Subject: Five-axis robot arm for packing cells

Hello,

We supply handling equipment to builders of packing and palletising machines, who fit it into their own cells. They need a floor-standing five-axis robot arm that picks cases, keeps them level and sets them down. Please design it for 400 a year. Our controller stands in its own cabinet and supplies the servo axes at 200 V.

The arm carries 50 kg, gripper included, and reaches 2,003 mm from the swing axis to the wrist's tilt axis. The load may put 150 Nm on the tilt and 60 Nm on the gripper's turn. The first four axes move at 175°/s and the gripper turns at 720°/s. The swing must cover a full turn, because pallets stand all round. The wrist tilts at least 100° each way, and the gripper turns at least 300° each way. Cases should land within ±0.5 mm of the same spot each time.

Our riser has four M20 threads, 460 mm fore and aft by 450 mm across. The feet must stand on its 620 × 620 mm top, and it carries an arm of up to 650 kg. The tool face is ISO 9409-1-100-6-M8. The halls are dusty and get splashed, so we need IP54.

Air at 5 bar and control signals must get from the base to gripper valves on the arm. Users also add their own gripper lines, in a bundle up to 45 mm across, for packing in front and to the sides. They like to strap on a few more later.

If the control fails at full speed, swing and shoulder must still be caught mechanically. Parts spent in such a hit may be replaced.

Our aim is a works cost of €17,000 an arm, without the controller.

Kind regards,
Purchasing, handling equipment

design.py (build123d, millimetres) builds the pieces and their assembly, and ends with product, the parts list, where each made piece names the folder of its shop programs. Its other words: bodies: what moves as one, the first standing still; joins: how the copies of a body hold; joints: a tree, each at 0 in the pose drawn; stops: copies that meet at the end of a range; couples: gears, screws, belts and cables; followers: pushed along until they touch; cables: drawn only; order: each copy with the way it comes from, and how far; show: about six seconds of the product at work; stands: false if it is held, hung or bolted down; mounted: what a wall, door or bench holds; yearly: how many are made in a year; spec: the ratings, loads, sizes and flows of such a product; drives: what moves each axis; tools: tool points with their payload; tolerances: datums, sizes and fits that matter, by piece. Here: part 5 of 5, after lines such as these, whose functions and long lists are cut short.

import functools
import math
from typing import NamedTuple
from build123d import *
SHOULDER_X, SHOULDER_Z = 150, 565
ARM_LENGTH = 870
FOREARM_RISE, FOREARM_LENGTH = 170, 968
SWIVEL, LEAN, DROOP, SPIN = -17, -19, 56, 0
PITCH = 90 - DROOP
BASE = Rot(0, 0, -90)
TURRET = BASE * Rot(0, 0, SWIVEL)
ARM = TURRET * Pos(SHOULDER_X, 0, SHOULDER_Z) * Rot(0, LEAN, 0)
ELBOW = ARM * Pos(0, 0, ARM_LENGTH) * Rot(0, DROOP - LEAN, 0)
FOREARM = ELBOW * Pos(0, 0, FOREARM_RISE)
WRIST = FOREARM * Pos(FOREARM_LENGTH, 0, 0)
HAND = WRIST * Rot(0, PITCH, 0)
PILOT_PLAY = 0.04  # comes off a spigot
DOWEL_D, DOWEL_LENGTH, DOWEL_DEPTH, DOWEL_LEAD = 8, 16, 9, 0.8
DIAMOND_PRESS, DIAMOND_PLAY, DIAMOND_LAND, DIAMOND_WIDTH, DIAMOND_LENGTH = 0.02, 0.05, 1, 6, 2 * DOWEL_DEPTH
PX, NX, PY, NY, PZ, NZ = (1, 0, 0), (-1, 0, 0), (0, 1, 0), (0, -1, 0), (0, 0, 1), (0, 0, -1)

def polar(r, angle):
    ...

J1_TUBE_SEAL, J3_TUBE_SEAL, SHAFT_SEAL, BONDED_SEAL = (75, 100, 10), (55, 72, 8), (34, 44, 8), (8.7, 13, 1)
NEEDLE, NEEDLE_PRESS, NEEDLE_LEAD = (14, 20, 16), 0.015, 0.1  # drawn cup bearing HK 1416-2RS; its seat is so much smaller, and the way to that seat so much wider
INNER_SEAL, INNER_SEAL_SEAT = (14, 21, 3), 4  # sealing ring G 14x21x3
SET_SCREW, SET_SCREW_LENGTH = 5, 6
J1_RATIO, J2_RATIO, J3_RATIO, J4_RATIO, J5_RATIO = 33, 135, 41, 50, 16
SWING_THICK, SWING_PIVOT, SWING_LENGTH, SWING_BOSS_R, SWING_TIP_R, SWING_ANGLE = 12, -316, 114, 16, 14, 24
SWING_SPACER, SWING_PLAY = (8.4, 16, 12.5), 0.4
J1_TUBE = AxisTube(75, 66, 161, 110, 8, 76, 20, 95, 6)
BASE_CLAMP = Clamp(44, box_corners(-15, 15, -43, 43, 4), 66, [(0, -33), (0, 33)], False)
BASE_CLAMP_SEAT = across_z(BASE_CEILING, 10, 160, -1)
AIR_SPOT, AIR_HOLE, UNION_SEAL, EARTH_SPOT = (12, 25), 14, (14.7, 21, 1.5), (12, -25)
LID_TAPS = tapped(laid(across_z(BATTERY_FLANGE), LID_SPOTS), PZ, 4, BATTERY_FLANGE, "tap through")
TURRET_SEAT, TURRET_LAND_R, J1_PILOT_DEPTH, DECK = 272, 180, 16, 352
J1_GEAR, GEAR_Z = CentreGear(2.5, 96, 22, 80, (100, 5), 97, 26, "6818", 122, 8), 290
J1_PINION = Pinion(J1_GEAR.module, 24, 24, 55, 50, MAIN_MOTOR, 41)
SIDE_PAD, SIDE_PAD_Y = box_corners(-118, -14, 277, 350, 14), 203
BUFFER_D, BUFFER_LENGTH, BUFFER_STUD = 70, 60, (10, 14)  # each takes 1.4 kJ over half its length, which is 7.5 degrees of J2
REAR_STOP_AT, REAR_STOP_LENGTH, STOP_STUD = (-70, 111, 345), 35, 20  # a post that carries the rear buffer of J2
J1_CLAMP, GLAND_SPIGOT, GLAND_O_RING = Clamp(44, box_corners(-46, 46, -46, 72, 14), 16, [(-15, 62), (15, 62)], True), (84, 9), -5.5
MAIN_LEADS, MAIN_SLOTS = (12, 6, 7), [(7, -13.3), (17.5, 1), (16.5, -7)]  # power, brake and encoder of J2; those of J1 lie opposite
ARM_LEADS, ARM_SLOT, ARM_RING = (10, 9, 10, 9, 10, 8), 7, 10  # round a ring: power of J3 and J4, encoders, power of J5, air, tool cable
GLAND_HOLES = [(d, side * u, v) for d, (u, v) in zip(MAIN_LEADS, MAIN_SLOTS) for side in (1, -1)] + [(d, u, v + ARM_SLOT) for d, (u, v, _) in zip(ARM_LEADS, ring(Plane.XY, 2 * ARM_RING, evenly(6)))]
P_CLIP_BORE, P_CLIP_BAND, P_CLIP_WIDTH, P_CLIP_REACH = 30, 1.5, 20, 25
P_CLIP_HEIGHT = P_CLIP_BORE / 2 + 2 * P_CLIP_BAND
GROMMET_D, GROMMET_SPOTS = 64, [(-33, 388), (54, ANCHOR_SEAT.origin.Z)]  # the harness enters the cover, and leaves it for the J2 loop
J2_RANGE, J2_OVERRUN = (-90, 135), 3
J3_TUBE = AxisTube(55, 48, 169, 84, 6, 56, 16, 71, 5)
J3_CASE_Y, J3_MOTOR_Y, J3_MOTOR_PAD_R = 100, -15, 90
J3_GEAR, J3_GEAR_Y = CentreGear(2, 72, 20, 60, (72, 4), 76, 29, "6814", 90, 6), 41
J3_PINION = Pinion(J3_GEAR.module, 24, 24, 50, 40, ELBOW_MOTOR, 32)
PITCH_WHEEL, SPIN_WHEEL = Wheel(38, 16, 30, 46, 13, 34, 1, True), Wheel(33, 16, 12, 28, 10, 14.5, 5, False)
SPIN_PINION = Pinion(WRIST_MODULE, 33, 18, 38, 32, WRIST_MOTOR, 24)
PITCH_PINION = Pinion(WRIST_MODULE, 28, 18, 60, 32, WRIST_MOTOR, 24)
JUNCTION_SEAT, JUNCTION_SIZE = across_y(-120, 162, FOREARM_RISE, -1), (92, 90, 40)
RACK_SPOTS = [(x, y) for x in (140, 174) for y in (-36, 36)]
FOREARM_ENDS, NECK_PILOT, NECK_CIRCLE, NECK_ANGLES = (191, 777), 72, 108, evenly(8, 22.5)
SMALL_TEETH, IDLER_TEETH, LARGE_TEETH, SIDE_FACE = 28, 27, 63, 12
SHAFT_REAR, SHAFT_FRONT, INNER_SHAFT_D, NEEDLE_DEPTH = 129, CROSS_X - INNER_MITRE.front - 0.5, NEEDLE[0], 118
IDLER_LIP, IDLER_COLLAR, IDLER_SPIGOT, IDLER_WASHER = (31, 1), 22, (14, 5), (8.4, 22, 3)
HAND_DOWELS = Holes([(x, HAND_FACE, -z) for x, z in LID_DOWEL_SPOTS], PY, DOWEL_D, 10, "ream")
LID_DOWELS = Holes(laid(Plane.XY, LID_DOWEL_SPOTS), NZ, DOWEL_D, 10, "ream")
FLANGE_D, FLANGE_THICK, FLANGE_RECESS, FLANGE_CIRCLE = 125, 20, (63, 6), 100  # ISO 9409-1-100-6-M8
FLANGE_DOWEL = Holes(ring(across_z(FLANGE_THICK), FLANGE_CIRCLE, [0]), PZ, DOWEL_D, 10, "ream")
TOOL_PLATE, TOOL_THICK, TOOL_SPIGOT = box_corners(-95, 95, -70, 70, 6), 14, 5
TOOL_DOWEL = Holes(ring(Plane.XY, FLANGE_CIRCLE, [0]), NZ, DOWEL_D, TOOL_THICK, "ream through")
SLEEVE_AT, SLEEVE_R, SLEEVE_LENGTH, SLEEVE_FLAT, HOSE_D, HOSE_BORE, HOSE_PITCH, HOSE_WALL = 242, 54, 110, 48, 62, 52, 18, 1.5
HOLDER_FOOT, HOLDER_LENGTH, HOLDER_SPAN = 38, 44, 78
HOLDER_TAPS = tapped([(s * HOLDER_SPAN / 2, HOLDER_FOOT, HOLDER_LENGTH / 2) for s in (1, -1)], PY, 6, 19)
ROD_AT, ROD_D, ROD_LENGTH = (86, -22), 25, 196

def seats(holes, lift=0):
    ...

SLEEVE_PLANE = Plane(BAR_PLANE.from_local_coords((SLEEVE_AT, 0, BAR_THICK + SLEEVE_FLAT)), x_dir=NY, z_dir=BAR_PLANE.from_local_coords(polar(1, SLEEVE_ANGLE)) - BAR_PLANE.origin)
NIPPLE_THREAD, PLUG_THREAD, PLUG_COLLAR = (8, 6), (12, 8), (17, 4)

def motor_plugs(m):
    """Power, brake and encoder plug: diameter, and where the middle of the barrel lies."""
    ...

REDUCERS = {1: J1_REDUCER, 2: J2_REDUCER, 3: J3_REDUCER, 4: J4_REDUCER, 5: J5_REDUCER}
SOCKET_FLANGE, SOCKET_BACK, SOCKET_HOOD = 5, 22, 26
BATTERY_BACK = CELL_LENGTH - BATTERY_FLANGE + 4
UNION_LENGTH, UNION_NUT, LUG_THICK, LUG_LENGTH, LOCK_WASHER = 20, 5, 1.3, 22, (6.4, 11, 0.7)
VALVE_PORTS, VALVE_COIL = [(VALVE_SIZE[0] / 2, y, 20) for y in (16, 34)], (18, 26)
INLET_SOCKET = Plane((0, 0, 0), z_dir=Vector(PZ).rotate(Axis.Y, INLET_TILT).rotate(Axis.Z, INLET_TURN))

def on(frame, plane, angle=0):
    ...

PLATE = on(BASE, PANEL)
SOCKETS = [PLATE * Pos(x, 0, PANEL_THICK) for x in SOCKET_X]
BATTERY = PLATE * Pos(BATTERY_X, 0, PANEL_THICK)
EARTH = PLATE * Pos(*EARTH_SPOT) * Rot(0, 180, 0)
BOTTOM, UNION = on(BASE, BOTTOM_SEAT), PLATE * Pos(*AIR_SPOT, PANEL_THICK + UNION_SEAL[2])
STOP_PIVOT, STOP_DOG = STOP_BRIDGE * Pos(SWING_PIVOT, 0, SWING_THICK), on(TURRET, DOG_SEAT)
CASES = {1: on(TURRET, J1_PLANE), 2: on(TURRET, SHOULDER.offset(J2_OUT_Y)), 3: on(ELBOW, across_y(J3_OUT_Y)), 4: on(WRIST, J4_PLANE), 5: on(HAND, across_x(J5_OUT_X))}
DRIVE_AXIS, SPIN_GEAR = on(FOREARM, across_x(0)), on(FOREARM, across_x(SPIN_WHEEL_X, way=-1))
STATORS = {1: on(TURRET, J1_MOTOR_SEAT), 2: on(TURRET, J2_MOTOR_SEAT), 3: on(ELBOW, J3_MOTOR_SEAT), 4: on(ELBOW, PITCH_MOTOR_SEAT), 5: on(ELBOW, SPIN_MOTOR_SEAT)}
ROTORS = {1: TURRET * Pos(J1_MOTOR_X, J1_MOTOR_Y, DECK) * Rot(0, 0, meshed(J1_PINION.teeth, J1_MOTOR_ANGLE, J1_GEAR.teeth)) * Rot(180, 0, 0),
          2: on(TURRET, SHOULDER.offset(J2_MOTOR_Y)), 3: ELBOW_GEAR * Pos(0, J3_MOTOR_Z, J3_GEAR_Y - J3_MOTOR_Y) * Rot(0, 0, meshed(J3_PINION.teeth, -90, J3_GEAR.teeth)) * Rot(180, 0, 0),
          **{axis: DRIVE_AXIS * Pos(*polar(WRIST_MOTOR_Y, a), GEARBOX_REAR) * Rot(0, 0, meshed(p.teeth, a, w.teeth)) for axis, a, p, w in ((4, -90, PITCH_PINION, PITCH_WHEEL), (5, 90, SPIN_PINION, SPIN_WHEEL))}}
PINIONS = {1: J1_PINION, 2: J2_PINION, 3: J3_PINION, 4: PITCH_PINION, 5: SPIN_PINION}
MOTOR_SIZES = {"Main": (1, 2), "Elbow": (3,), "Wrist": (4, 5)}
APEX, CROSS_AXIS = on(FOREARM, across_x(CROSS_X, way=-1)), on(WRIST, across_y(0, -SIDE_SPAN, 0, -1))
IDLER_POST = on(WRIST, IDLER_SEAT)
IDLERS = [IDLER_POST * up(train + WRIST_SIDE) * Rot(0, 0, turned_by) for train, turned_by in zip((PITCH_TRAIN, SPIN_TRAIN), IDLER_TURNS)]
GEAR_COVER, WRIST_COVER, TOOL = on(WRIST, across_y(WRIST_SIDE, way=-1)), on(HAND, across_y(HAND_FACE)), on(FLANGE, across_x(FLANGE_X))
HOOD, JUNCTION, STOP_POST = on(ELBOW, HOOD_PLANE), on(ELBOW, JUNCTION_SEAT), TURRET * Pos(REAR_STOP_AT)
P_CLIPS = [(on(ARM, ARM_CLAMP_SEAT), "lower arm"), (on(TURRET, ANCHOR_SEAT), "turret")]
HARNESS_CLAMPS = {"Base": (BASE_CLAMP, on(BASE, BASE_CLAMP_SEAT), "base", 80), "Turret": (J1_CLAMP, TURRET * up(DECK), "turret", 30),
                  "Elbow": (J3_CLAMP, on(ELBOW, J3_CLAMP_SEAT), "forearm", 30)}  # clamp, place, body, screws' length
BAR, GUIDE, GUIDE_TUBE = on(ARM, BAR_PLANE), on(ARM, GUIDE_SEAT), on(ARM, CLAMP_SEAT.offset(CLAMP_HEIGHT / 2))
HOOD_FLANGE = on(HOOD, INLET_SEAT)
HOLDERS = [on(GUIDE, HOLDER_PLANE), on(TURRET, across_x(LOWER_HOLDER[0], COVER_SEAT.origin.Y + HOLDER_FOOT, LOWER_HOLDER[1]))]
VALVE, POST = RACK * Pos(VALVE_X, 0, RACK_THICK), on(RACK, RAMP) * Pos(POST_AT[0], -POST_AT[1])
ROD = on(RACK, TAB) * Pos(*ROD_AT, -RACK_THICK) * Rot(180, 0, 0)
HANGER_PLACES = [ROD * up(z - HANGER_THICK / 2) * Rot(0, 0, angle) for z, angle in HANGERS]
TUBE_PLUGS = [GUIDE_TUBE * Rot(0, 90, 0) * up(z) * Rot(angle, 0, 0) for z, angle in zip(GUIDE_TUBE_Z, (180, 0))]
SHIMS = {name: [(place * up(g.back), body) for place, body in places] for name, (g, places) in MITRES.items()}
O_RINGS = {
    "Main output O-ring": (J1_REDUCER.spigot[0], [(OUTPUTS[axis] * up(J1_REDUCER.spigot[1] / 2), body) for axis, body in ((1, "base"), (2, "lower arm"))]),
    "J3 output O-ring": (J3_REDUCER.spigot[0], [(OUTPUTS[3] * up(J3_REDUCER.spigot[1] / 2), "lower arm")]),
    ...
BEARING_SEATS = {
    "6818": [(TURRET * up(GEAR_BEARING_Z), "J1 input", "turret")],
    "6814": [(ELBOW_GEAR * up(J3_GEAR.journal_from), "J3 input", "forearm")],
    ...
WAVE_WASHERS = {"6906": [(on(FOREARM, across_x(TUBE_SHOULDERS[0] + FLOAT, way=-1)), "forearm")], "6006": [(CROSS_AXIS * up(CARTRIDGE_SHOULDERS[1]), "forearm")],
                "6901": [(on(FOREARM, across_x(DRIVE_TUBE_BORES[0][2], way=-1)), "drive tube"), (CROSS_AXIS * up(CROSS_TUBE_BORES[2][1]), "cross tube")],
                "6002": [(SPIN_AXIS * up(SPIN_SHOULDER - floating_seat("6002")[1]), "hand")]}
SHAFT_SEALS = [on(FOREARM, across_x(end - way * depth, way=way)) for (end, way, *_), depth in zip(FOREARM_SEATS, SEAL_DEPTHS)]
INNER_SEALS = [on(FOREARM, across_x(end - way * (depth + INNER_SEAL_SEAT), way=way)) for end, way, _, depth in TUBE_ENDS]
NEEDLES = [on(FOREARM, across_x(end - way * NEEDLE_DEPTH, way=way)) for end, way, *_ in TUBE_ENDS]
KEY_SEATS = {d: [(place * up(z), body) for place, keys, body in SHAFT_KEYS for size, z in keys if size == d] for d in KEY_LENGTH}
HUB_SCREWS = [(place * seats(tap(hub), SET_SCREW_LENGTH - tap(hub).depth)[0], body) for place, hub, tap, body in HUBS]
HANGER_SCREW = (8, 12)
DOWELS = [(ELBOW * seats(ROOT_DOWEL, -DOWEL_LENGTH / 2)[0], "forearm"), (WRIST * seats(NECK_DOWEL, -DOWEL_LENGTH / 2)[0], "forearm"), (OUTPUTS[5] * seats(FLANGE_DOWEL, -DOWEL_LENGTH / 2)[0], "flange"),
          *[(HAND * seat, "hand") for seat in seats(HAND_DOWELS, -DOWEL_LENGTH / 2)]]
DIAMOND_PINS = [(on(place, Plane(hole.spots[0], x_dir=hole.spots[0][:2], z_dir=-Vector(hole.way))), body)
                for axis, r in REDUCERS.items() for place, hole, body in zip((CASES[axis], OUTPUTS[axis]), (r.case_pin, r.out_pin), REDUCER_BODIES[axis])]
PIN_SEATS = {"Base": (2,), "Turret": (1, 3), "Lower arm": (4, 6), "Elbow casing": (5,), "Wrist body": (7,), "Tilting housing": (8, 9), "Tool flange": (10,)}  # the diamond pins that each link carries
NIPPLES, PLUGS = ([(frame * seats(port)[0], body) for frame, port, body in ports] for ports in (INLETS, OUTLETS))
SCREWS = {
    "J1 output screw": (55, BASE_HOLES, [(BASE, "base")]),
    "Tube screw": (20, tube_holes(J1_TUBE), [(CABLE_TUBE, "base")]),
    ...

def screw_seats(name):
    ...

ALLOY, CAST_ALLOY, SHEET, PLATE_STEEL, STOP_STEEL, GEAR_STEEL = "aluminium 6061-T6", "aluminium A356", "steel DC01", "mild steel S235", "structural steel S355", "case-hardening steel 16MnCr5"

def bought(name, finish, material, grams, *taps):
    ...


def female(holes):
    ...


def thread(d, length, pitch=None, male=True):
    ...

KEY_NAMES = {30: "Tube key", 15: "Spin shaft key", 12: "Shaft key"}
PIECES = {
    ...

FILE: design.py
    "Bonded seal": bought("bonded seal washer {:g} x {:g} x {:g}".format(*BONDED_SEAL), "zinc steel", "steel", 0.5),
    "Tube seal": bought("lip seal DIN 3760 {} x {} x {}".format(*J1_TUBE_SEAL), "black rubber", "rubber NBR", 45),
    "Elbow tube seal": bought("lip seal DIN 3760 {} x {} x {}".format(*J3_TUBE_SEAL), "black rubber", "rubber NBR", 22),
    "Shaft seal": bought("lip seal DIN 3760 {} x {} x {} FKM".format(*SHAFT_SEAL), "black rubber", "rubber FKM", 8),
    "Inner shaft seal": bought("lip seal, sealing ring G {} x {} x {}".format(*INNER_SEAL), "black rubber", "rubber NBR", 1.3),
    "Needle bearing": bought("sealed drawn cup needle bearing HK 1416-2RS, {} x {} x {}".format(*NEEDLE), "steel", "bearing steel 100Cr6", 13),
    "Stop stud": {"bought": f"ISO4026 M{BUFFER_STUD[0]}x{STOP_STUD}"},
    "Hub set screw": {"bought": f"ISO4026 M{SET_SCREW}x{SET_SCREW_LENGTH}"}, "Hanger set screw": {"bought": "ISO4026 M{}x{}".format(*HANGER_SCREW)},
    "Dowel": {"bought": f"ISO2338 {DOWEL_D}x{DOWEL_LENGTH}"},
    "Diamond pin": {"bought": f"hardened and ground diamond locating pin {DOWEL_D} p6 x {DIAMOND_LENGTH}, head {DOWEL_D - DIAMOND_PLAY:g} with lands of {DIAMOND_LAND:g}", "finish": "steel", "material": "bearing steel 100Cr6"},
    "Grease nipple": bought("grease nipple DIN 71412 M8", "zinc steel", "steel", 5, thread(*NIPPLE_THREAD)),
    "Grease plug": bought("hexagon socket collar plug M12 with a captive seal", "blackened steel", "steel", 12, thread(*PLUG_THREAD)),
    "Buffer": bought(f"polyurethane impact buffer {BUFFER_D} x {BUFFER_LENGTH}, 95 Shore A, with M{BUFFER_STUD[0]} stud", "black rubber", "TPU", 350, thread(*BUFFER_STUD)),
    "Stop spacer": {"bought": "hardened spacer sleeve {:g} x {:g} x {:g}".format(*SWING_SPACER), "finish": "blackened steel", "material": "steel C45"},
    "Stop washer": {"bought": "shaft end washer {:g} x {:g} x {:g}".format(*IDLER_WASHER), "finish": "blackened steel", "material": "steel C45"},
    "Power connector": bought("keyed panel connector, motor and brake power, 500 V 70 A", "#8a8d90 paint", "aluminium A380", 260),
    "Signal connector": bought("keyed panel connector, encoders and tool signals, 50 V 5 A", "#8a8d90 paint", "aluminium A380", 220),
    "Battery box": bought("panel battery holder for four D cells, 6 V, with brass inserts", "black plastic", "ABS", 150, female(LID_TAPS)),
    "Battery lid": bought("lid with contacts for the battery holder", "black plastic", "ABS", 40),
    "Cell": bought("alkaline cell LR20 1.5 V", "#b87333 paint", "steel", 140),
    "Air union": bought("bulkhead push-in union for 10 mm tube, M14x1", "nickel", "brass C360", 35, thread(AIR_HOLE, UNION_LENGTH, 1)),
    "Union nut": bought("bulkhead nut M14x1", "nickel", "brass C360", 5, thread(AIR_HOLE, UNION_NUT, 1, False)),
    "Earth lug": bought("ring terminal M6 for 6 mm2", "tin", "copper", 4),
    "Lock washer": bought("serrated lock washer DIN 6798 A 6.4", "zinc steel", "spring steel", 0.4),
    "Junction box": bought("plug-in motor distribution box with glands and an air bulkhead, 500 V", "black plastic", "PA6-GF30", 380),
    **{f"{name} clamp": {"bought": f"split harness clamp with a rubber insert, for {c.bore} mm", "finish": "black plastic", "material": "PA6"} for name, (c, *_) in HARNESS_CLAMPS.items() if c is not J1_CLAMP},
    "Turret clamp": {"bought": f"split cable gland IP65 with strain relief, for {len(GLAND_HOLES)} lines, on an {GLAND_SPIGOT[0]} mm spigot", "finish": "black plastic", "material": "PA6"},
    "Shoulder clamp": bought(f"rubber-lined P-clip DIN 3016, {P_CLIP_BORE} x {P_CLIP_WIDTH}", "black rubber", "steel", 30),
    "Valve block": bought("valve terminal with three 5/2 valves 24 V 1 W", "#8a7a66 paint", ALLOY, 480),
    "Pipe clamp half": bought("pipe clamp half DIN 3015 for 50 mm", "black plastic", "PP", 48),
    "Tube plug": bought("ribbed plug for tube 50 x 2", "black plastic", "TPE", 20),
    "Cable bush": bought(f"open cable grommet with collar, for a {GROMMET_D} mm hole", "black rubber", "rubber CR", 18),
    "Hood flange": bought("swivel flange for 62 mm corrugated hose", "black plastic", "PA6", 60),
    "Hose holder": bought("conduit holder for 62 mm corrugated hose", "black plastic", "PA6", 170, female(HOLDER_TAPS)),
    "Dress hose": {**bought("corrugated conduit 62 mm", "black plastic", "TPU", 400), "flexible": True}}


def copies(name, *numbers):
    return [f"{name}-{number}" for number in numbers or (1,)]


def each(*names):
    return [f"{name}-1" for name in names]


def motor_copy(axis, part):
    size = next(size for size, axes in MOTOR_SIZES.items() if axis in axes)
    return f"{size} {part}-{MOTOR_SIZES[size].index(axis) + 1}"


def motor_copies(axis):
    """What stands still in a motor."""
    name, number = motor_copy(axis, "motor bearing").split("-")
    return [motor_copy(axis, f"motor {part}") for part in ("stator", "brake", "encoder", "seal")] + copies(name, 2 * int(number) - 1, 2 * int(number))


def case_copies(axis):
    return each(f"J{axis} reducer case", f"J{axis} reducer seal") + copies(f"J{axis} reducer bearing", *range(1, len(REDUCERS[axis].rings) + 1))


def fixed(axis):
    return motor_copies(axis) + [motor_copy(axis, "motor O-ring")]


def casing(axis):
    return case_copies(axis) + each(f"J{axis} reducer O-ring")


PINION_NAMES = {1: "J1 pinion", 2: "J2 input gear", 3: "J3 input gear", 4: "Pitch pinion", 5: "Spin pinion"}

BODIES = {
    "base": each("Base", "J1 reducer output", "Cable tube", "Base clamp", "Connector plate", "Power connector", "Signal connector", "Battery box", "Battery lid", "Air union", "Union nut", "Earth lug", "Lock washer")
            + each("Bottom plate", "Panel O-ring", "Battery box seal", "Battery lid seal", "Union seal", "Bottom O-ring", "Stop bridge", "Stop yoke", "Stop spacer", "Stop washer")
            + copies("Cell", 1, 2, 3, 4) + copies("Connector seal", 1, 2),
    "turret": each("Turret", "Tube seal", "Cable plate", "Cable cover", "Turret clamp", "Stop post", "Stop stud", "Stop dog") + ["Hose holder-2"] + copies("Buffer", 1, 2) + copies("Cable bush", 1, 2)
              + casing(1) + casing(2) + fixed(1) + fixed(2),
    "lower arm": each("Lower arm", "J2 reducer output", "J3 reducer output", "Elbow tube", "Bar foot", "Hose bar", "Hose sleeve", "Hose guide", "Guide band", "Hose saddle", "Guide tube", "Dress hose")
                 + ["Hose holder-1"] + copies("Pipe clamp half", 1, 2, 3, 4) + copies("Tube plug", 1, 2),
    "forearm": each("Elbow casing", "Elbow tube seal", "Elbow clamp", "Elbow hood", "Hood flange", "Junction box", "Forearm", "Wrist body", "Cartridge", "Idler post", "Idler spacer", "Idler washer", "Gear cover", "Gear cover O-ring",
                    "Retaining ring", "Dress rack", "Valve block", "Ring post", "Hose ring", "Hose end", "Outrigger")
               + [copy for name in ("Hose hanger", "Hanger set screw", "Shaft seal") for copy in copies(name, 1, 2)] + casing(3) + casing(4) + fixed(3) + fixed(4) + fixed(5),
    "hand": each("Tilting housing", "Wrist cover", "Cover O-ring", "J4 reducer output") + copies("Bonded seal", 1, 2) + casing(5),
    "flange": each("Tool flange", "Tool plate", "J5 reducer output"),
    **{f"J{axis} rotor": [motor_copy(axis, "motor rotor"), motor_copy(axis, "pinion washer")] + each(name) + (each("J2 reducer input") if axis == 2 else []) for axis, name in PINION_NAMES.items()},
    "J1 input": each("Centre gear", "J1 reducer input"),
    "J3 input": each("Elbow gear", "J3 reducer input"),
    "drive tube": each("Drive tube", "Pitch gear", "Pitch mitre gear") + copies("Needle bearing", 1, 2) + copies("Inner shaft seal", 1, 2),
    "inner shaft": each("Inner shaft", "Spin gear", "Spin mitre gear", "Mitre washer"),
    "cross tube": each("Cross tube", "Small pitch gear") + ["Pitch mitre gear-2"],
    "cross shaft": each("Cross shaft", "Small spin gear") + ["Spin mitre gear-2", "Mitre washer-2"],
    "J4 input": each("J4 reducer input", "Large pitch gear"),
    "spin shaft": each("Spin shaft", "Spacer", "Flange mitre gear", "Large spin gear"),
    "J5 input": each("J5 reducer input") + ["Flange mitre gear-2"],
    "pitch idler": ["Idler gear-1"],
    "spin idler": ["Idler gear-2"],
    "stop lever": each("Stop lever")}
SMALL_PARTS = {**{name: screw_seats(name) for name in SCREWS}, **{name: KEY_SEATS[d] for d, name in KEY_NAMES.items()},
               **{f"Bearing {size} {part} ring": [(seat[0], seat[k]) for seat in BEARING_SEATS[size]] for size in BEARING_SEATS for k, part in ((1, "inner"), (2, "outer"))},
               **{f"Wave washer {size}": places for size, places in WAVE_WASHERS.items()}, **{f"{name} mitre shim": places for name, places in SHIMS.items()},
               **{name: places for name, (_, places) in O_RINGS.items()}, "Shoulder clamp": P_CLIPS, "Hub set screw": HUB_SCREWS, "Dowel": DOWELS, "Diamond pin": DIAMOND_PINS,
               "Grease nipple": NIPPLES, "Grease plug": PLUGS}
for part_name, part_seats in SMALL_PARTS.items():
    for copy_number, (_, body_name) in enumerate(part_seats, 1):
        BODIES[body_name] += copies(part_name, copy_number)


def point(frame, spot=(0, 0, 0)):
    return (frame * Pos(spot)).position


def way(frame, along):
    return [round(v, 6) for v in point(frame, along) - point(frame)]


def hinge(name, parent, child, frame, along, travel=None):
    return {"name": name, "type": "hinge", "on": parent, "moves": child, "at": list(point(frame)), "axis": way(frame, along), **({"range": list(travel)} if travel else {})}


J1_RANGE, J3_RANGE, J4_RANGE, J5_RANGE = (-180, 180), (-238, 82), (-117, 117), (-360, 360)
JOINTS = [
    hinge("J1", "base", "turret", BASE, PZ, [a - SWIVEL for a in J1_RANGE]),
    hinge("J2", "turret", "lower arm", ARM, PY, [a - LEAN for a in J2_RANGE]),
    hinge("J3", "lower arm", "forearm", ELBOW, PY, [a - DROOP + LEAN for a in J3_RANGE]),
    hinge("J4", "forearm", "hand", WRIST, PY, [a - PITCH for a in J4_RANGE]),
    hinge("J5", "hand", "flange", HAND, PX, [a - SPIN for a in J5_RANGE]),
    hinge("swing stop", "base", "stop lever", STOP_PIVOT, PZ, (-SWING_ANGLE, SWING_ANGLE)),
    hinge("J1 input", "turret", "J1 input", TURRET, PZ), hinge("J1 rotor", "turret", "J1 rotor", ROTORS[1], NZ),
    hinge("J2 rotor", "turret", "J2 rotor", ROTORS[2], PZ), hinge("J3 input", "forearm", "J3 input", ELBOW, PY), hinge("J3 rotor", "forearm", "J3 rotor", ROTORS[3], PZ),
    hinge("J4 input", "forearm", "J4 input", WRIST, PY), hinge("cross tube", "forearm", "cross tube", CROSS_AXIS, NZ),
    hinge("drive tube", "forearm", "drive tube", FOREARM, PX), hinge("J4 rotor", "forearm", "J4 rotor", ROTORS[4], PZ),
    hinge("J5 input", "hand", "J5 input", HAND, PX), hinge("spin shaft", "hand", "spin shaft", HAND, PY), hinge("cross shaft", "forearm", "cross shaft", CROSS_AXIS, NZ),
    hinge("inner shaft", "forearm", "inner shaft", FOREARM, PX), hinge("J5 rotor", "forearm", "J5 rotor", ROTORS[5], PZ),
    hinge("pitch idler", "forearm", "pitch idler", IDLERS[0], NZ), hinge("spin idler", "forearm", "spin idler", IDLERS[1], NZ)]


def couple(follows, drive, ratio, between, **more):
    return {"follows": follows, "drive": drive, "between": between, "ratio": ratio, **more}


# In all, J1 is geared 132:1, J2 135:1, J3 123:1, J4 153:1 and J5 36:1.
COUPLES = [
    couple("J1 input", "J1", -J1_RATIO, each("J1 reducer input", "J1 reducer case"), unit=True),
    couple("J1 rotor", "J1 input", -J1_GEAR.teeth / J1_PINION.teeth, each("J1 pinion", "Centre gear")),
    couple("J2 rotor", "J2", J2_RATIO, each("J2 reducer input", "J2 reducer output"), unit=True),
    couple("J3 input", "J3", -J3_RATIO, each("J3 reducer input", "J3 reducer case"), unit=True),
    couple("J3 rotor", "J3 input", -J3_GEAR.teeth / J3_PINION.teeth, each("J3 input gear", "Elbow gear")),
    couple("J4 input", "J4", -J4_RATIO, each("J4 reducer input", "J4 reducer output"), unit=True),
    couple("pitch idler", "J4 input", -LARGE_TEETH / IDLER_TEETH, each("Idler gear", "Large pitch gear")),
    couple("cross tube", "pitch idler", -IDLER_TEETH / SMALL_TEETH, each("Small pitch gear", "Idler gear")),
    couple("drive tube", "cross tube", -1, copies("Pitch mitre gear", 1, 2)),
    couple("J4 rotor", "drive tube", -PITCH_WHEEL.teeth / PITCH_PINION.teeth, each("Pitch pinion", "Pitch gear")),
    couple("J5 input", "J5", J5_RATIO, each("J5 reducer input", "J5 reducer output"), unit=True),
    couple("spin shaft", "J5 input", -1, copies("Flange mitre gear", 1, 2)),
    couple("spin idler", "spin shaft", -LARGE_TEETH / IDLER_TEETH, ["Idler gear-2", "Large spin gear-1"]),
    couple("cross shaft", "spin idler", -IDLER_TEETH / SMALL_TEETH, ["Small spin gear-1", "Idler gear-2"]),
    couple("inner shaft", "cross shaft", -1, copies("Spin mitre gear", 1, 2)),
    couple("J5 rotor", "inner shaft", -SPIN_WHEEL.teeth / SPIN_PINION.teeth, each("Spin pinion", "Spin gear"))]
# The controller's limits lie inside the mechanical stops, which no allowed move reaches: J1 meets its lever's yoke at 184 degrees, J2 its buffers at -93 and 138.
STOPS = [{"joint": "swing stop", "at": side * SWING_ANGLE, "between": each("Stop lever", "Stop yoke")} for side in (-1, 1)]
FOLLOWERS = [{"joint": "swing stop", "between": each("Stop lever", "Stop dog"), "pushed": True}]
RATINGS = {1: (2400, 4000, 175), 2: (2850, 6000, 175), 3: (1200, 2500, 175), 4: (260, 600, 175), 5: (95, 220, 720)}  # rated and peak N m, degrees a second
DRIVES = [{"joint": f"J{axis}", "by": [motor_copy(axis, "motor stator"), motor_copy(axis, "motor rotor")], "rated": rated, "peak": peak, "speed": speed, "brake": True, **({"with": "J4"} if axis == 5 else {})}
          for axis, (rated, peak, speed) in RATINGS.items()]
# What each bearing's inner and outer ring is pressed on or into; None where the ring floats, or is clamped by its faces
BEARING_FITS = {"6818": [("Centre gear-1", None)], "6814": [("Elbow gear-1", None)], "6906": [("Drive tube-1", None), ("Drive tube-1", "Forearm-1")], "6006": [("Cross tube-1", "Cartridge-1"), ("Cross tube-1", None)],
                "6901": [("Inner shaft-1", None), ("Inner shaft-1", "Drive tube-1"), ("Cross shaft-1", "Cross tube-1"), ("Cross shaft-1", None)], "6003": [(None, "Idler gear-1"), (None, "Idler gear-2")],
                "6802": [("Spin shaft-1", "J4 reducer input-1")], "6002": [("Spin shaft-1", None), ("Spin shaft-1", "Wrist cover-1")]}
# Outer rings are pressed into N7 bores. Inner rings sit on k5 journals, drawn at their nominal size; those of the spin shaft are a push fit
JOINS = [[f"Bearing {size} {part} ring-{number}", seat, "press"] for size, fits in BEARING_FITS.items() for number, fit in enumerate(fits, 1) for part, seat in zip(("inner", "outer"), fit) if seat] + [
    ["Tube seal-1", "Turret-1", "press"], ["Elbow tube seal-1", "Elbow casing-1", "press"], ["Shaft seal-1", "Forearm-1", "press"], ["Shaft seal-2", "Forearm-1", "press"],
    *[[copy, "Drive tube-1", "press"] for copy in copies("Needle bearing", 1, 2) + copies("Inner shaft seal", 1, 2)],
    ["Dowel-1", "Elbow casing-1", "press"], ["Dowel-2", "Wrist body-1", "press"], ["Dowel-3", "Tool flange-1", "press"],
    *[[copy, f"{seat}-1", "press"] for seat, numbers in PIN_SEATS.items() for copy in copies("Diamond pin", *numbers)],
    *[[copy, f"{seat}-1", "press"] for seat, held in (("Tilting housing", copies("Dowel", 4, 5)), ("Guide tube", copies("Tube plug", 1, 2)), ("Cable plate", copies("Cable bush", 1, 2))) for copy in held],
    ["Stop yoke-1", "Stop bridge-1", "weld"], ["Guide band-1", "Hose guide-1", "weld"], ["Hose saddle-1", "Hose guide-1", "weld"],
    ["Guide tube-1", "Pipe clamp half-3", "clamp"], ["Guide tube-1", "Pipe clamp half-4", "clamp"]]


def put(what, frame, along, travel):
    return {"put": what, "from": way(frame, along), "travel": travel}


def fit(name, *numbers, travel=40, along=PZ):
    """Small parts, each the way its own seat looks; those that look the same way go in together."""
    steps = {}
    for number in numbers or range(1, len(SMALL_PARTS[name]) + 1):
        place = SMALL_PARTS[name][number - 1][0]
        steps.setdefault(tuple(round(v, 4) for v in way(place, along)), put([], place, along, travel))["put"] += copies(name, number)
    return list(steps.values())


def drive_in(name, *numbers):
    return fit(name, *numbers, travel=SCREWS[name][0] + 20)


def press_in(size, number, along):
    return put([f"Bearing {size} {part} ring-{number}" for part in ("inner", "outer")], BEARING_SEATS[size][number - 1][0], along, 90)


def keyed(name, number, along=0):
    """A key is laid into its keyway; where that lies inside a bore, it first comes in along the shaft."""
    place = SMALL_PARTS[name][number - 1][0]
    return [{"put": copies(name, number), "path": [way(place, (4, 0, 0)), way(place, (0, 0, along))]}] if along else fit(name, number, travel=10, along=PX)


def group(name, steps, frame, along, travel):
    return [{"group": name, "steps": steps}, put([f"@{name}"], frame, along, travel)]


def motor_steps(axis):
    size, number = motor_copy(axis, "motor screw").split("-")
    steps = [{"put": motor_copies(axis) + [motor_copy(axis, "motor rotor")]}, put([motor_copy(axis, "motor O-ring")], STATORS[axis], PZ, 60),
             put(each(PINION_NAMES[axis]), STATORS[axis], PZ, 60), put([motor_copy(axis, "pinion washer")], STATORS[axis], PZ, 60),
             *(drive_in("Main pinion screw", axis) if axis < 4 else drive_in("Wrist pinion screw", axis - 3))]
    return group(f"J{axis} motor", steps, STATORS[axis], NZ, 260) + drive_in(size, *range(4 * int(number) - 3, 4 * int(number) + 1))


def reducer_steps(axis, *more):
    return [{"put": case_copies(axis) + each(f"J{axis} reducer output", f"J{axis} reducer input")}, put(each(f"J{axis} reducer O-ring"), CASES[axis], NZ, 140), *more]


def pinned(name):
    """A link takes its diamond pins while it lies bare on the press."""
    return [{"put": each(name)}, *fit("Diamond pin", *PIN_SEATS[name], travel=20)]


def idler_steps(number):
    return group(f"idler {number}", [{"put": copies("Idler gear", number)}, press_in("6003", number, PZ)], IDLER_POST, PZ, 60)


def clamp_steps(name, travel=60):
    return [put(each(f"{name} clamp"), HARNESS_CLAMPS[name][1], PZ, travel), *fit(f"{name} clamp screw", travel=travel + 50)]


# Each centre gear takes its bearing on the bench, by the inner ring; the outer ring then slides into its seat.
J1_STEPS = reducer_steps(1, *fit("Main output O-ring", 1), put(each("Centre gear"), BASE, PZ, 80), *drive_in("Centre gear screw"), press_in("6818", 1, PZ))
J3_STEPS = reducer_steps(3, *fit("J3 output O-ring"), put(each("Elbow gear"), ELBOW, NY, 80), *drive_in("Elbow gear screw"), press_in("6814", 1, PZ))
TURRET_STEPS = [*pinned("Turret"), put(each("Stop dog"), TURRET, NZ, 30), *drive_in("Dog screw"),
                put(each("Tube seal"), TURRET, NZ, 90), *group("J1 reducer", J1_STEPS, TURRET, NZ, 100), *drive_in("J1 case screw"), *drive_in("Turret screw")]
ELBOW_STEPS = [*pinned("Elbow casing"), put(each("Elbow tube seal"), ELBOW, PY, 130), *group("J3 reducer", J3_STEPS, ELBOW, PY, 120), *drive_in("J3 case screw"), *motor_steps(3), *fit("Dowel", 1)]
# The front seals go on after tube and shaft, so that each lip meets its land over a cone.
TUBE_STEPS = [{"put": each("Drive tube")}, *[put(copies("Needle bearing", number), place, PZ, NEEDLE_DEPTH + 10) for number, place in enumerate(NEEDLES, 1)], put(["Inner shaft seal-1"], INNER_SEALS[0], PZ, 30)]
FOREARM_STEPS = [
    {"put": each("Forearm")}, *fit("Root O-ring", along=NZ), *fit("Neck O-ring"), put(["Shaft seal-1"], SHAFT_SEALS[0], PZ, 40), *group("drive tube", TUBE_STEPS, FOREARM, PX, 640),
    put(["Shaft seal-2"], SHAFT_SEALS[1], PZ, 60), press_in("6906", 2, PZ), put(each("Retaining ring"), FOREARM, PX, 40),
    *fit("Wave washer 6906", travel=60), press_in("6906", 1, NZ), *fit("Pitch mitre shim", 1, along=NZ), *keyed("Tube key", 1), *keyed("Tube key", 2, 40),
    put(each("Pitch gear"), FOREARM, NX, 50), *fit("Hub set screw", 1), put(each("Pitch mitre gear"), FOREARM, PX, 40), *fit("Hub set screw", 3),
    put(each("Inner shaft"), FOREARM, PX, 690), put(["Inner shaft seal-2"], INNER_SEALS[1], PZ, 40), press_in("6901", 2, PZ), *fit("Wave washer 6901", 1, travel=60), press_in("6901", 1, NZ), *fit("Spin mitre shim", 1, along=NZ),
    *keyed("Shaft key", 1), put(each("Spin gear"), FOREARM, NX, 50), *fit("Hub set screw", 2),
    *keyed("Shaft key", 2, 40), put(each("Spin mitre gear"), FOREARM, PX, 30), put(each("Mitre washer"), FOREARM, PX, 20), *drive_in("Mitre screw", 1)]
CARTRIDGE_ORDER = [
    {"put": each("Cartridge")}, press_in("6006", 1, NZ), put(each("Cross tube"), CROSS_AXIS, NZ, 90), *fit("Wave washer 6006", travel=60), press_in("6006", 2, PZ), *fit("Pitch mitre shim", 2, along=NZ),
    *keyed("Tube key", 3), *keyed("Tube key", 4), put(["Pitch mitre gear-2"], CROSS_AXIS, NZ, 40), *fit("Hub set screw", 4), put(each("Small pitch gear"), CROSS_AXIS, PZ, 40), *fit("Hub set screw", 7),
    put(each("Cross shaft"), CROSS_AXIS, PZ, 130), press_in("6901", 3, NZ), *fit("Wave washer 6901", 2, travel=60), press_in("6901", 4, PZ), *fit("Spin mitre shim", 2, along=NZ),
    *keyed("Shaft key", 3, -40), put(["Spin mitre gear-2"], CROSS_AXIS, NZ, 30), put(["Mitre washer-2"], CROSS_AXIS, NZ, 20), *drive_in("Mitre screw", 2), *keyed("Shaft key", 4)]
SPIN_SHAFT_ORDER = [{"put": each("Spin shaft")}, *keyed("Spin shaft key", 2), put(each("Flange mitre gear"), HAND, PY, 90), *fit("Hub set screw", 5), *fit("Flange mitre shim", 1, travel=70), put(each("Spacer"), HAND, PY, 70)]
J5_STEPS = reducer_steps(5, *fit("Flange mitre shim", 2, along=NZ), *keyed("Spin shaft key", 3), put(["Flange mitre gear-2"], HAND, NX, 40), *fit("Hub set screw", 6))
WRIST_STEPS = [
    *pinned("Wrist body"), *fit("Dowel", 2),
    *group("J4 reducer", reducer_steps(4, press_in("6802", 1, NZ), *fit("J4 output O-ring"), *fit("Wave washer 6002"), press_in("6002", 1, PZ)), WRIST, PY, 200), *drive_in("J4 case screw"),
    put(each("Large pitch gear"), WRIST, NY, 40), *fit("Hub set screw", 9), *group("tilting housing", pinned("Tilting housing") + fit("Dowel", 4, 5), WRIST, PY, 120), *drive_in("J4 output screw"),
    put(copies("Bonded seal", 1, 2), WRIST, PY, 130), *fit("J4 sealed screw", travel=150), *group("J5 reducer", J5_STEPS, HAND, PX, 130), *drive_in("J5 case screw"),
    *group("spin shaft", SPIN_SHAFT_ORDER, HAND, PY, 245), *group("wrist cover", [{"put": each("Wrist cover")}, press_in("6002", 2, NZ), put(each("Cover O-ring"), HAND, NY, 20)], HAND, PY, 30), *drive_in("Wrist cover screw"),
    *keyed("Spin shaft key", 1)]
SIDE_STEPS = [
    *group("cartridge", CARTRIDGE_ORDER, WRIST, NY, 130), *drive_in("Cartridge screw"), put(each("Idler post"), WRIST, NY, 60), *idler_steps(1), put(each("Idler spacer"), WRIST, NY, 40),
    put(each("Small spin gear"), WRIST, NY, 40), *fit("Hub set screw", 8), put(each("Large spin gear"), WRIST, NY, 40), *fit("Hub set screw", 10), *idler_steps(2), put(each("Idler washer"), WRIST, NY, 30), *drive_in("Idler screw"),
    *group("gear cover", [{"put": each("Gear cover")}, put(each("Gear cover O-ring"), WRIST, PY, 20)], WRIST, NY, 70), *drive_in("Gear cover screw")]
GUIDE_STEPS = [{"put": each("Hose guide")}, put(each("Guide band"), ARM, PY, 20), put(each("Hose saddle"), ARM, PY, 20), put(each("Hose holder"), ARM, PY, 20), *drive_in("Holder screw")]
HOOD_STEPS = [{"put": each("Elbow hood")}, put(each("Hood flange"), HOOD, PZ, 20), *drive_in("Hood flange screw")]
NECK_STEPS = [{"put": copies("Neck screw", number), "path": [way(FOREARM, (-SCREWS["Neck screw"][0] - 3, 0, 0)), way(DRIVE_AXIS, (*polar(120, angle), 0))]} for number, angle in enumerate(NECK_ANGLES, 1)]
PANEL_STEPS = [
    {"put": each("Connector plate")}, put(copies("Connector seal", 1, 2) + each("Battery box seal", "Union seal"), PLATE, PZ, 10),
    put(each("Power connector", "Signal connector"), PLATE, PZ, 40), *drive_in("Connector screw"), put(each("Battery box"), PLATE, PZ, 70), *drive_in("Battery box screw"),
    put(each("Air union"), PLATE, PZ, 30), put(each("Union nut"), PLATE, NZ, 70), put(each("Earth lug"), PLATE, NZ, 70), put(each("Lock washer"), PLATE, NZ, 70), *drive_in("Earth screw")]
RACK_STEPS = [
    {"put": each("Dress rack")}, put(each("Outrigger"), ROD, PZ, 30), *drive_in("Outrigger screw"), put(each("Hose end"), POST, PZ, 40), *drive_in("Hose end screw"),
    put(each("Ring post"), POST, PZ, 80), put(each("Hose ring"), POST, PZ, 80), *drive_in("Post screw"), *drive_in("Ring screw"),
    *[step for number, place in enumerate(HANGER_PLACES, 1) for step in (put(copies("Hose hanger", number), ROD, PZ, ROD_LENGTH), put(copies("Hanger set screw", number), place, NX, 30))]]
COVER_STEPS = [{"put": each("Cable plate")}, put(copies("Cable bush", 1, 2), TURRET, PY, 20), put(["Hose holder-2"], TURRET, PY, 20), *drive_in("Lower holder screw"),
               *fit("Shoulder clamp", 2), *fit("Shoulder clamp screw", 2)]
SWING_STEPS = [{"put": each("Stop bridge")}, *[put(each(f"Stop {name}"), BASE, PZ, 20) for name in ("yoke", "spacer", "lever", "washer")], *drive_in("Lever screw")]
ORDER = [
    *pinned("Base"), *clamp_steps("Base", 170), *group("swing stop", SWING_STEPS, BASE, PZ, 20), *drive_in("Bridge screw"),
    *group("turret", TURRET_STEPS, BASE, PZ, 60), *fit("J1 output screw", travel=260),
    *group("cable tube", [{"put": each("Cable tube")}, *fit("Tube O-ring", travel=J1_TUBE.end)], BASE, NZ, 360), *fit("Tube screw", travel=220),
    *group("gland", [{"put": each("Turret clamp")}, *fit("Gland O-ring", travel=20, along=NZ)], TURRET, PZ, 20), *fit("Turret clamp screw", travel=70),
    *fit("Grease nipple", 1, 2), *fit("Grease plug", 1, 8), *group("J2 reducer", reducer_steps(2, *fit("Main output O-ring", 2)), TURRET, PY, 240), *drive_in("J2 case screw"),
    *motor_steps(1), *motor_steps(2), put(each("Stop stud"), TURRET, PZ, 30), put(each("Stop post"), TURRET, PZ, 30), put(["Buffer-2"], TURRET, PZ, 30), put(each("Buffer"), TURRET, PX, 160),
    *group("lower arm", pinned("Lower arm"), ARM, PY, 240), *drive_in("Shoulder screw"), *fit("Shoulder clamp", 1, travel=60), *fit("Shoulder clamp screw", 1, travel=60), *group("elbow", ELBOW_STEPS, ARM, NY, 120), *drive_in("J3 output screw"),
    *group("elbow tube", [{"put": each("Elbow tube")}, *fit("Elbow tube O-ring", travel=J3_TUBE.end)], ARM, PY, 250), *fit("Elbow tube screw", travel=90), *clamp_steps("Elbow", 260),
    *group("forearm", FOREARM_STEPS, FOREARM, PX, 110), *drive_in("Root screw"), *motor_steps(4), *motor_steps(5), *group("wrist", WRIST_STEPS, FOREARM, PX, 70), *NECK_STEPS, *SIDE_STEPS,
    *group("tool flange", pinned("Tool flange") + fit("Dowel", 3), HAND, PX, 20), *drive_in("Flange screw"), put(each("Tool plate"), HAND, PX, 20), *drive_in("Tool screw"),
    *fit("Grease nipple", 3, 4, 5, 6, 7), *fit("Grease plug", 2, 3, 4, 5, 6, 7, travel=100),
    put(each("Panel O-ring"), PLATE, PZ, 30), *group("connector plate", PANEL_STEPS, PLATE, PZ, 90), *drive_in("Panel screw"),
    put(copies("Cell", 1, 2, 3, 4), PLATE, PZ, 80), put(each("Battery lid seal"), PLATE, PZ, 30), put(each("Battery lid"), PLATE, PZ, 30), *drive_in("Battery lid screw"),
    put(each("Bottom O-ring"), BOTTOM, PZ, 30), put(each("Bottom plate"), BOTTOM, PZ, 30), *drive_in("Bottom screw"),
    *group("cable plate", COVER_STEPS, TURRET, PY, 80), *drive_in("Cable plate screw"), put(each("Cable cover"), TURRET, PY, 80), *drive_in("Cable cover screw"), *drive_in("Cover face screw"),
    put(each("Junction box"), ELBOW, NY, 40), *drive_in("Junction screw"), *group("hood", HOOD_STEPS, ELBOW, PY, 120), *drive_in("Hood screw"),
    *group("rack", RACK_STEPS, ELBOW, PZ, 80), put(each("Valve block"), ELBOW, PY, 130),
    *[{"put": copies("Rack screw", number), "path": [way(ELBOW, (0, 0, SCREWS["Rack screw"][0] + 4)), way(ELBOW, (0, math.copysign(110, y), 0))]} for number, (_, y) in enumerate(RACK_SPOTS, 1)],
    put(each("Bar foot"), ARM, PY, 90), *group("bar", [{"put": each("Hose bar")}, put(each("Hose sleeve"), ARM, PY, 30), *drive_in("Sleeve screw")], ARM, PY, 40), *drive_in("Bar screw"),
    *group("guide", GUIDE_STEPS, ARM, PY, 100), *drive_in("Guide screw"),
    put(copies("Pipe clamp half", 1, 2), GUIDE_TUBE, PZ, 80), put(each("Guide tube"), GUIDE_TUBE, PZ, 80), put(copies("Pipe clamp half", 3, 4), GUIDE_TUBE, PZ, 60), *drive_in("Clamp screw"),
    *[put(copies("Tube plug", number), place, PZ, 20) for number, place in enumerate(TUBE_PLUGS, 1)],
    {"put": each("Dress hose"), "in_place": "threaded"}]


# ---- Harness

FRAMES = {"base": BASE, "turret": TURRET, "lower arm": ARM, "forearm": ELBOW}


def via(body, *spots, frame=None):
    return [(body, point(frame or FRAMES[body], spot)) for spot in spots]


def cable(d, corners, finish="black rubber"):
    """A cable along straight runs, with each corner rounded to at least three diameters where there is room."""
    spots = [spot for _, spot in corners]
    runs = [b - a for a, b in zip(spots, spots[1:])]
    needs = [0] + [3.3 * d * math.tan(math.radians(a.get_angle(b)) / 2) for a, b in zip(runs, runs[1:])] + [0]
    room = [run.length / max(a + b, 1e-6) for run, a, b in zip(runs, needs, needs[1:])]
    through = [(corners[0][0], spots[0], runs[0])]
    for k in range(1, len(runs)):
        back = needs[k] * min(room[k - 1], room[k], 1.1)
        for spot, run in ((spots[k] - runs[k - 1].normalized() * back, runs[k - 1]), (spots[k] + runs[k].normalized() * back, runs[k])):
            if (spot - through[-1][1]).length > d / 2 and (spot - spots[-1]).length > d / 2:
                through.append((corners[k][0], spot, run))
    through.append((corners[-1][0], spots[-1], runs[-1]))
    return {"d": d, "finish": finish, "through": [[body, list(spot), list(run.normalized())] for body, spot, run in through]}


def hose(d, marks, first, last, finish="black plastic"):
    """A hose that passes through its marks."""
    spots = [spot for _, spot in marks]
    ways = [Vector(first)] + [((c - b).normalized() + (b - a).normalized()).normalized() for a, b, c in zip(spots, spots[1:], spots[2:])] + [Vector(last)]
    return {"d": d, "finish": finish, "through": [[body, list(spot), list(heading)] for (body, spot), heading in zip(marks, ways)]}


def joined(first, through):
    return {**first, "through": first["through"] + through}


def rounded_way(corners, r):
    """Stations along straight runs, with their corners rounded to r: body, place and heading."""
    headings = [(b - a).normalized() for (_, a), (_, b) in zip(corners, corners[1:])]
    stations = [(*corners[0], headings[0])]
    for (body, spot), before, after in zip(corners[1:], headings, headings[1:]):
        back = r * math.tan(math.radians(before.get_angle(after)) / 2)
        if back > 5 and (spot - before * back - stations[-1][1]).length > 5:
            stations.append((body, spot - before * back, before))
        stations.append((body, spot + after * back, after))
    return stations + [(*corners[-1], headings[-1])]


def loom(stations):
    """Adds to each station of a bundle of lines a way across it that doesn't twist."""
    across, out = Vector(way(TURRET, PX)), []
    for (*_, before), (body, spot, heading) in zip(stations[:1] + stations, stations):
        if before.get_angle(heading) > 0.01:
            across = across.rotate(Axis((0, 0, 0), before.cross(heading)), before.get_angle(heading))
        out.append((body, spot, heading, across))
    return out


def strand(stations, u, v, sense=1):
    """One line of a loom; a sense of -1 runs it from the last station to the first."""
    return [[body, list(spot + across * u + heading.cross(across) * v * sense), list(heading * sense)] for body, spot, heading, across in stations[::sense]]


def from_socket(k, u, v, run=45):
    return via("base", (u, v, -SOCKET_BACK), (u, v, -SOCKET_BACK - run), frame=SOCKETS[k])


def at_plug(axis, lead, side, run):
    """A corner before a motor's plug, and the plug's mouth."""
    d, x, z = motor_plugs(PINIONS[axis].motor)[lead]
    return via("turret" if axis < 3 else "forearm", (x, side * (d + run), z), (x, side * d, z), frame=STATORS[axis])


# The harness is robot cable for torsion and flexing, in a braided sleeve, and is clamped on both sides of each axis. It passes J1 and J3 along their axes and only twists,
# by 150 degrees a metre; at J1 a slack loop round the inside of the base gives the length. At J2 it doesn't twist: 520 of it lie in a spiral in the shoulder pocket,
# between two P-clips, and wind up and open like a clock spring, with bends of R50 or more
CLAMP_TOP, BASE_LOOP_Z, COVER_PLANE = DECK + J1_CLAMP.height, 60, 236
CLAMP_X, CLAMP_Y, CLAMP_Z = BASE_CLAMP_SEAT.offset(BASE_CLAMP.height / 2).origin
BASE_LOOM = loom(rounded_way(via("turret", (0, 0, CLAMP_TOP), (0, 0, DECK - GLAND_SPIGOT[1]))
                             + via("base", (0, 0, BASE_LOOP_Z), (-115, 0, BASE_LOOP_Z), (-115, -145, BASE_LOOP_Z), (160, -145, BASE_LOOP_Z), (160, CLAMP_Y, CLAMP_Z), (CLAMP_X - 25, CLAMP_Y, CLAMP_Z)), 55))
BOX_Y, BOX_X, BOX_BOTTOM = JUNCTION_SEAT.origin.Y - JUNCTION_SIZE[2] / 2, JUNCTION_SEAT.origin.X - JUNCTION_SIZE[0] / 2, FOREARM_RISE - JUNCTION_SIZE[1] / 2
(ENTRY_X, ENTRY_Z), (EXIT_X, EXIT_Z), J2_AXIS = *GROMMET_SPOTS, TURRET * Pos(SHOULDER_X, 0, SHOULDER_Z)
TO_LOOP = (via("turret", (0, ARM_SLOT, CLAMP_TOP), (0, ARM_SLOT, 408), (-7, 58, 408), (-12, 93, ENTRY_Z), (ENTRY_X, COVER_PLANE, ENTRY_Z), (ENTRY_X, COVER_PLANE, EXIT_Z),
               (EXIT_X - 19, COVER_PLANE, EXIT_Z), (EXIT_X + 1, SIDE_PAD_Y - P_CLIP_HEIGHT, EXIT_Z)) + via("turret", (0, -P_CLIP_WIDTH / 2, P_CLIP_HEIGHT), frame=P_CLIPS[1][0]))
J2_LOOP = [("turret", (24, 186, -7), 90, 0), ("turret", (-38, 185, 58), 180, -0.1), ("turret", (-92, 168, 5), 270, -0.2), ("turret", (-36, 155, -48), 360, -0.06), ("lower arm", (19, 154, -15), 420, 0)]
FROM_LOOP = (via("lower arm", (0, -P_CLIP_WIDTH / 2, P_CLIP_HEIGHT), (0, 30, P_CLIP_HEIGHT), frame=P_CLIPS[0][0])
             + via("lower arm", (10, 146, 135), (0, 136, 245), (0, 170, 580), (0, 188, 780), (0, 188, ARM_LENGTH))
             + via("forearm", (0, J3_MOTOR_Y, 0), (0, BOX_Y, 0), (BOX_X + 72, BOX_Y, 0), (BOX_X + 72, BOX_Y, BOX_BOTTOM)))
ARM_LOOM = loom(rounded_way(TO_LOOP, 40)
                + [(body, point(J2_AXIS, spot), Vector(way(J2_AXIS, (x, slope, z))).normalized()) for body, spot, angle, slope in J2_LOOP for x, z in [polar(1, angle)]]
                + rounded_way(FROM_LOOP, 40))


def through_base(d, start, u, v, finish="black rubber"):
    """From the connector plate through the base clamp, round the slack loop and up the J1 tube, to one place in the turret clamp."""
    (body, spot, heading), *rest = strand(BASE_LOOM, u, v, -1)
    return joined(cable(d, start + [(body, Vector(spot) - Vector(heading) * 45), (body, Vector(spot))], finish), rest)


def turret_lead(axis, k, side, corners):
    d, (u, v), (socket, *pin) = MAIN_LEADS[k], MAIN_SLOTS[k], MAIN_PINS[k]
    rest = cable(d, via("turret", (side * u, v, CLAMP_TOP), (side * u, v, CLAMP_TOP + (42, 66, 54)[k])) + corners)
    return joined(through_base(d, from_socket(socket, side * pin[0], pin[1]), side * u, v), rest["through"][1:])


def arm_line(k, start, finish="black rubber"):
    u, v = polar(ARM_RING, 60 * k)
    return joined(through_base(ARM_LEADS[k], start, u, v + ARM_SLOT, finish), strand(ARM_LOOM, u, v)[1:])


ELBOW_LEADS, MAIN_PINS = (8, 5, 6), [(0, 8, -27), (0, 8, -14), (1, 8, -26)]  # power, brake and encoder

TURRET_LEADS = ([turret_lead(1, k, -1, via("turret", (-30 - 4 * k, -105, 425 + 14 * k)) + at_plug(1, k, -1, 85 + 10 * k)) for k in range(3)]
                + [turret_lead(2, k, 1, at_plug(2, k, -1, (130, 118, 130)[k])) for k in range(3)])
AIR_TUBE, TOOL_CABLE = (ARM_LEADS[4], "#c0301e plastic"), (ARM_LEADS[5], "black rubber")
ARM_LINES = [arm_line(0, from_socket(0, -8, 0)), arm_line(1, from_socket(0, 8, 0)), arm_line(2, from_socket(1, -6, 18)), arm_line(3, from_socket(0, -8, 14)),
             arm_line(4, via("base", (0, 0, -UNION_LENGTH), (0, 0, -76), frame=UNION), AIR_TUBE[1]), arm_line(5, from_socket(1, 6, -8))]


def tool_line(k, d, finish):
    """From the junction box to the valve block, in a hanging loop of spare length. Both ends are on the forearm, and it hangs to the right of the lower arm."""
    x, y, z = VALVE_PORTS[1 - k]
    marks = via("forearm", (BOX_X + 38 + 12 * k, BOX_Y + 14, BOX_BOTTOM), *TOOL_LOOPS[k]) + via("forearm", (x + 8, y, z), frame=VALVE)
    return hose(d, marks, way(ELBOW, NZ), way(ELBOW, NX), finish)


TOOL_LOOPS = [[(140, -100, 20), (150, -60, -150), (260, -5, -255), (390, 30, -275), (502, 42, -226), (540, 50, -104), (518, 58, -6), (456, 70, 95), (373, 80, 203), (280, 68, 276)],
              [(154, -100, 20), (164, -56, -146), (268, 2, -243), (390, 38, -262), (494, 52, -214), (530, 61, -92), (507, 69, 2), (444, 80, 98), (362, 90, 187), (272, 82, 250)]]
ELBOW_CABLES = [lead for k, d in enumerate(ELBOW_LEADS) for y in [BOX_Y + 10 - 11 * k] for lead in (
    cable(d, via("forearm", *[(BOX_X + 8 + 10 * k, BOX_Y - 12, BOX_BOTTOM - drop) for drop in (0, 30)]) + at_plug(3, k, -1, 95)),
    cable(d, via("forearm", (BOX_X, y, BOX_BOTTOM + 80), (BOX_X - 40, y, BOX_BOTTOM + 80)) + at_plug(4, k, 1, 180 + 12 * k)),
    cable(d, via("forearm", (BOX_X, y, BOX_BOTTOM + 10), (BOX_X - 25, y, BOX_BOTTOM + 10), (BOX_X - 60, y, 100 - 12 * k)) + at_plug(5, k, 1, 54 + 12 * k)))]
SLEEVE = on(ARM, SLEEVE_PLANE)
# The dress pack is one empty conduit for a gripper's lines, from the turret through the sleeve and the holder at the elbow to the hood.
# Across J2 it hangs free for 1400, of which bends of three diameters take 1150 at 135 degrees. Across J3 it hangs free for 1000 and ends in a swivel,
# which serves the elbow from 82 to -135 degrees; it comes off for work overhead and behind.
LOWER_HOSE = (via("lower arm", (0, 0, -SLEEVE_LENGTH / 2), frame=SLEEVE) + via("turret", (-185, 295, 420), (-276, 220, 386), (-471, -13, 352), (-556, 16, 212), (-462, 113, 129), (-311, 241, 280))
              + via("turret", (0, 0, 0), frame=HOLDERS[1]))
ELBOW_HOSE = (via("lower arm", (0, 0, HOLDER_LENGTH), frame=HOLDERS[0]) + via("lower arm", (-20, 263, 900), (-70, 262, 832), (-38, 267, 747), (80, 320, 703))
              + via("forearm", (192, 342, 675), (290, 328, 710), (335, 292, 800), (314, 224, 883), frame=ARM) + via("forearm", (0, 0, 0), frame=on(HOOD_FLANGE, INLET_SOCKET)))
BASE_LEADS = [cable(5, via("base", (0, 20, -BATTERY_BACK), (0, 20, -BATTERY_BACK - 40), frame=BATTERY) + from_socket(1, 8, 4, 78)[::-1]),
              cable(5, via("base", (0, LUG_LENGTH, 3.5), (0, LUG_LENGTH + 14, 3.5), (0, LUG_LENGTH + 14, 52), frame=EARTH) + from_socket(0, 10, 30, 27)[::-1], "#7ab51d plastic")]
# Supply and drivers stand in the controller's cabinet: its breaker and fuses guard each rail, and its two-channel stop circuit cuts amplifiers and brakes.
#   200 V three-phase, one servo amplifier an axis, power connector: J1 and J2 by their own leads (4 x 4 mm2, 60 A peak);
#     J3 (4 x 1.5 mm2, 36 A peak), J4 and J5 (4 x 1 mm2, 14 A peak) each by its line in the arm's loom, the junction box and its lead
#   90 V DC, 2 A, brake output of the amplifiers, power connector: J1 and J2 by their own leads, J3 to J5 by a pair in their power lines
#   5 V DC, 1.5 A, and serial data, encoder inputs of the servo card, signal connector: J1 and J2 by their own leads, J3 to J5 by the loom's signal line
#   6 V DC, 0.2 mA, from four D cells: by the battery lead to the signal connector, and on with the encoder leads
#   24 V DC, 0.5 A, robot outputs of the controller, signal connector: by the tool cable and the junction box to the valve block; air at 5 bar likewise by the red tube
#   Protective earth: from the power connector to the earth screw, on a spot of the plate that is masked from the powder, and as the fourth core of each power lead
CABLES = [*TURRET_LEADS, *ARM_LINES, tool_line(0, *AIR_TUBE), tool_line(1, *TOOL_CABLE), *ELBOW_CABLES, *BASE_LEADS,
          hose(HOSE_D - 2, LOWER_HOSE, way(SLEEVE, NZ), way(TURRET, PX)), hose(HOSE_D - 2, ELBOW_HOSE, way(HOLDERS[0], PZ), way(on(HOOD_FLANGE, INLET_SOCKET), NZ))]

# A round dowel goes in at once with a second dowel or a spigot, so their seats are held to a close position
DOWEL_POSITION, SPIGOT_POSITION = 0.02, 0.03


def held_close(holes, *spigots):
    return {"features": [{"at": list(point(seat)), "position": DOWEL_POSITION} for seat in seats(holes, -DOWEL_D / 2)] + [{"at": list(spot), "position": SPIGOT_POSITION} for spot in spigots]}


TOLERANCES = {"Tilting housing": held_close(HAND_DOWELS), "Wrist cover": held_close(LID_DOWELS),
              "Tool flange": held_close(FLANGE_DOWEL, (0, FLANGE_RECESS[0] / 2, FLANGE_THICK - TOOL_SPIGOT / 2)),
              "Tool plate": held_close(TOOL_DOWEL, (0, (FLANGE_RECESS[0] - PILOT_PLAY) / 2, -TOOL_SPIGOT / 2))}

product = {
    "name": "Five-axis packing robot, 50 kg",
    "yearly": 400,
    "pieces": PIECES,
    "bodies": BODIES,
    "joins": JOINS,
    "joints": JOINTS,
    "stops": STOPS,
    "followers": FOLLOWERS,
    "couples": COUPLES,
    "drives": DRIVES,
    "tools": [{"on": "Tool flange-1", "at": list(point(TOOL)), "payload_kg": 50}],
    "cables": CABLES,
    "order": ORDER,
    "show": [{"move": {"J1": 0, "J2": 55, "J3": -55, "J4": 0, "J5": 0}, "seconds": 1.2}, {"move": {"J1": -40, "J2": 15, "J3": -65, "J4": 50, "J5": 90}, "seconds": 1},
             {"move": {"J1": -110, "J2": 75, "J3": -95, "J4": 20, "J5": 360}, "seconds": 1.5}, {"move": {"J1": -50, "J2": 10, "J3": -70, "J4": 60, "J5": 180}, "seconds": 1.1},
             {"move": {"J1": 0, "J2": 0, "J3": 0, "J4": 0, "J5": 0}, "seconds": 1.2}],
    "tolerances": TOLERANCES,
    "stands": False,
    "mounted": ["Base-1"],
    "spec": {"grams": 550000, "volts": 200, "ip": 54, "mates": [["Tool flange-1", "PCD 100"]],
             "flows": [{"of": "air", "bar": 5, "in": list(point(UNION, (0, 0, 12))), "out": list(point(UNION, (0, 0, 2 - UNION_LENGTH))), "bore": 7}]}}
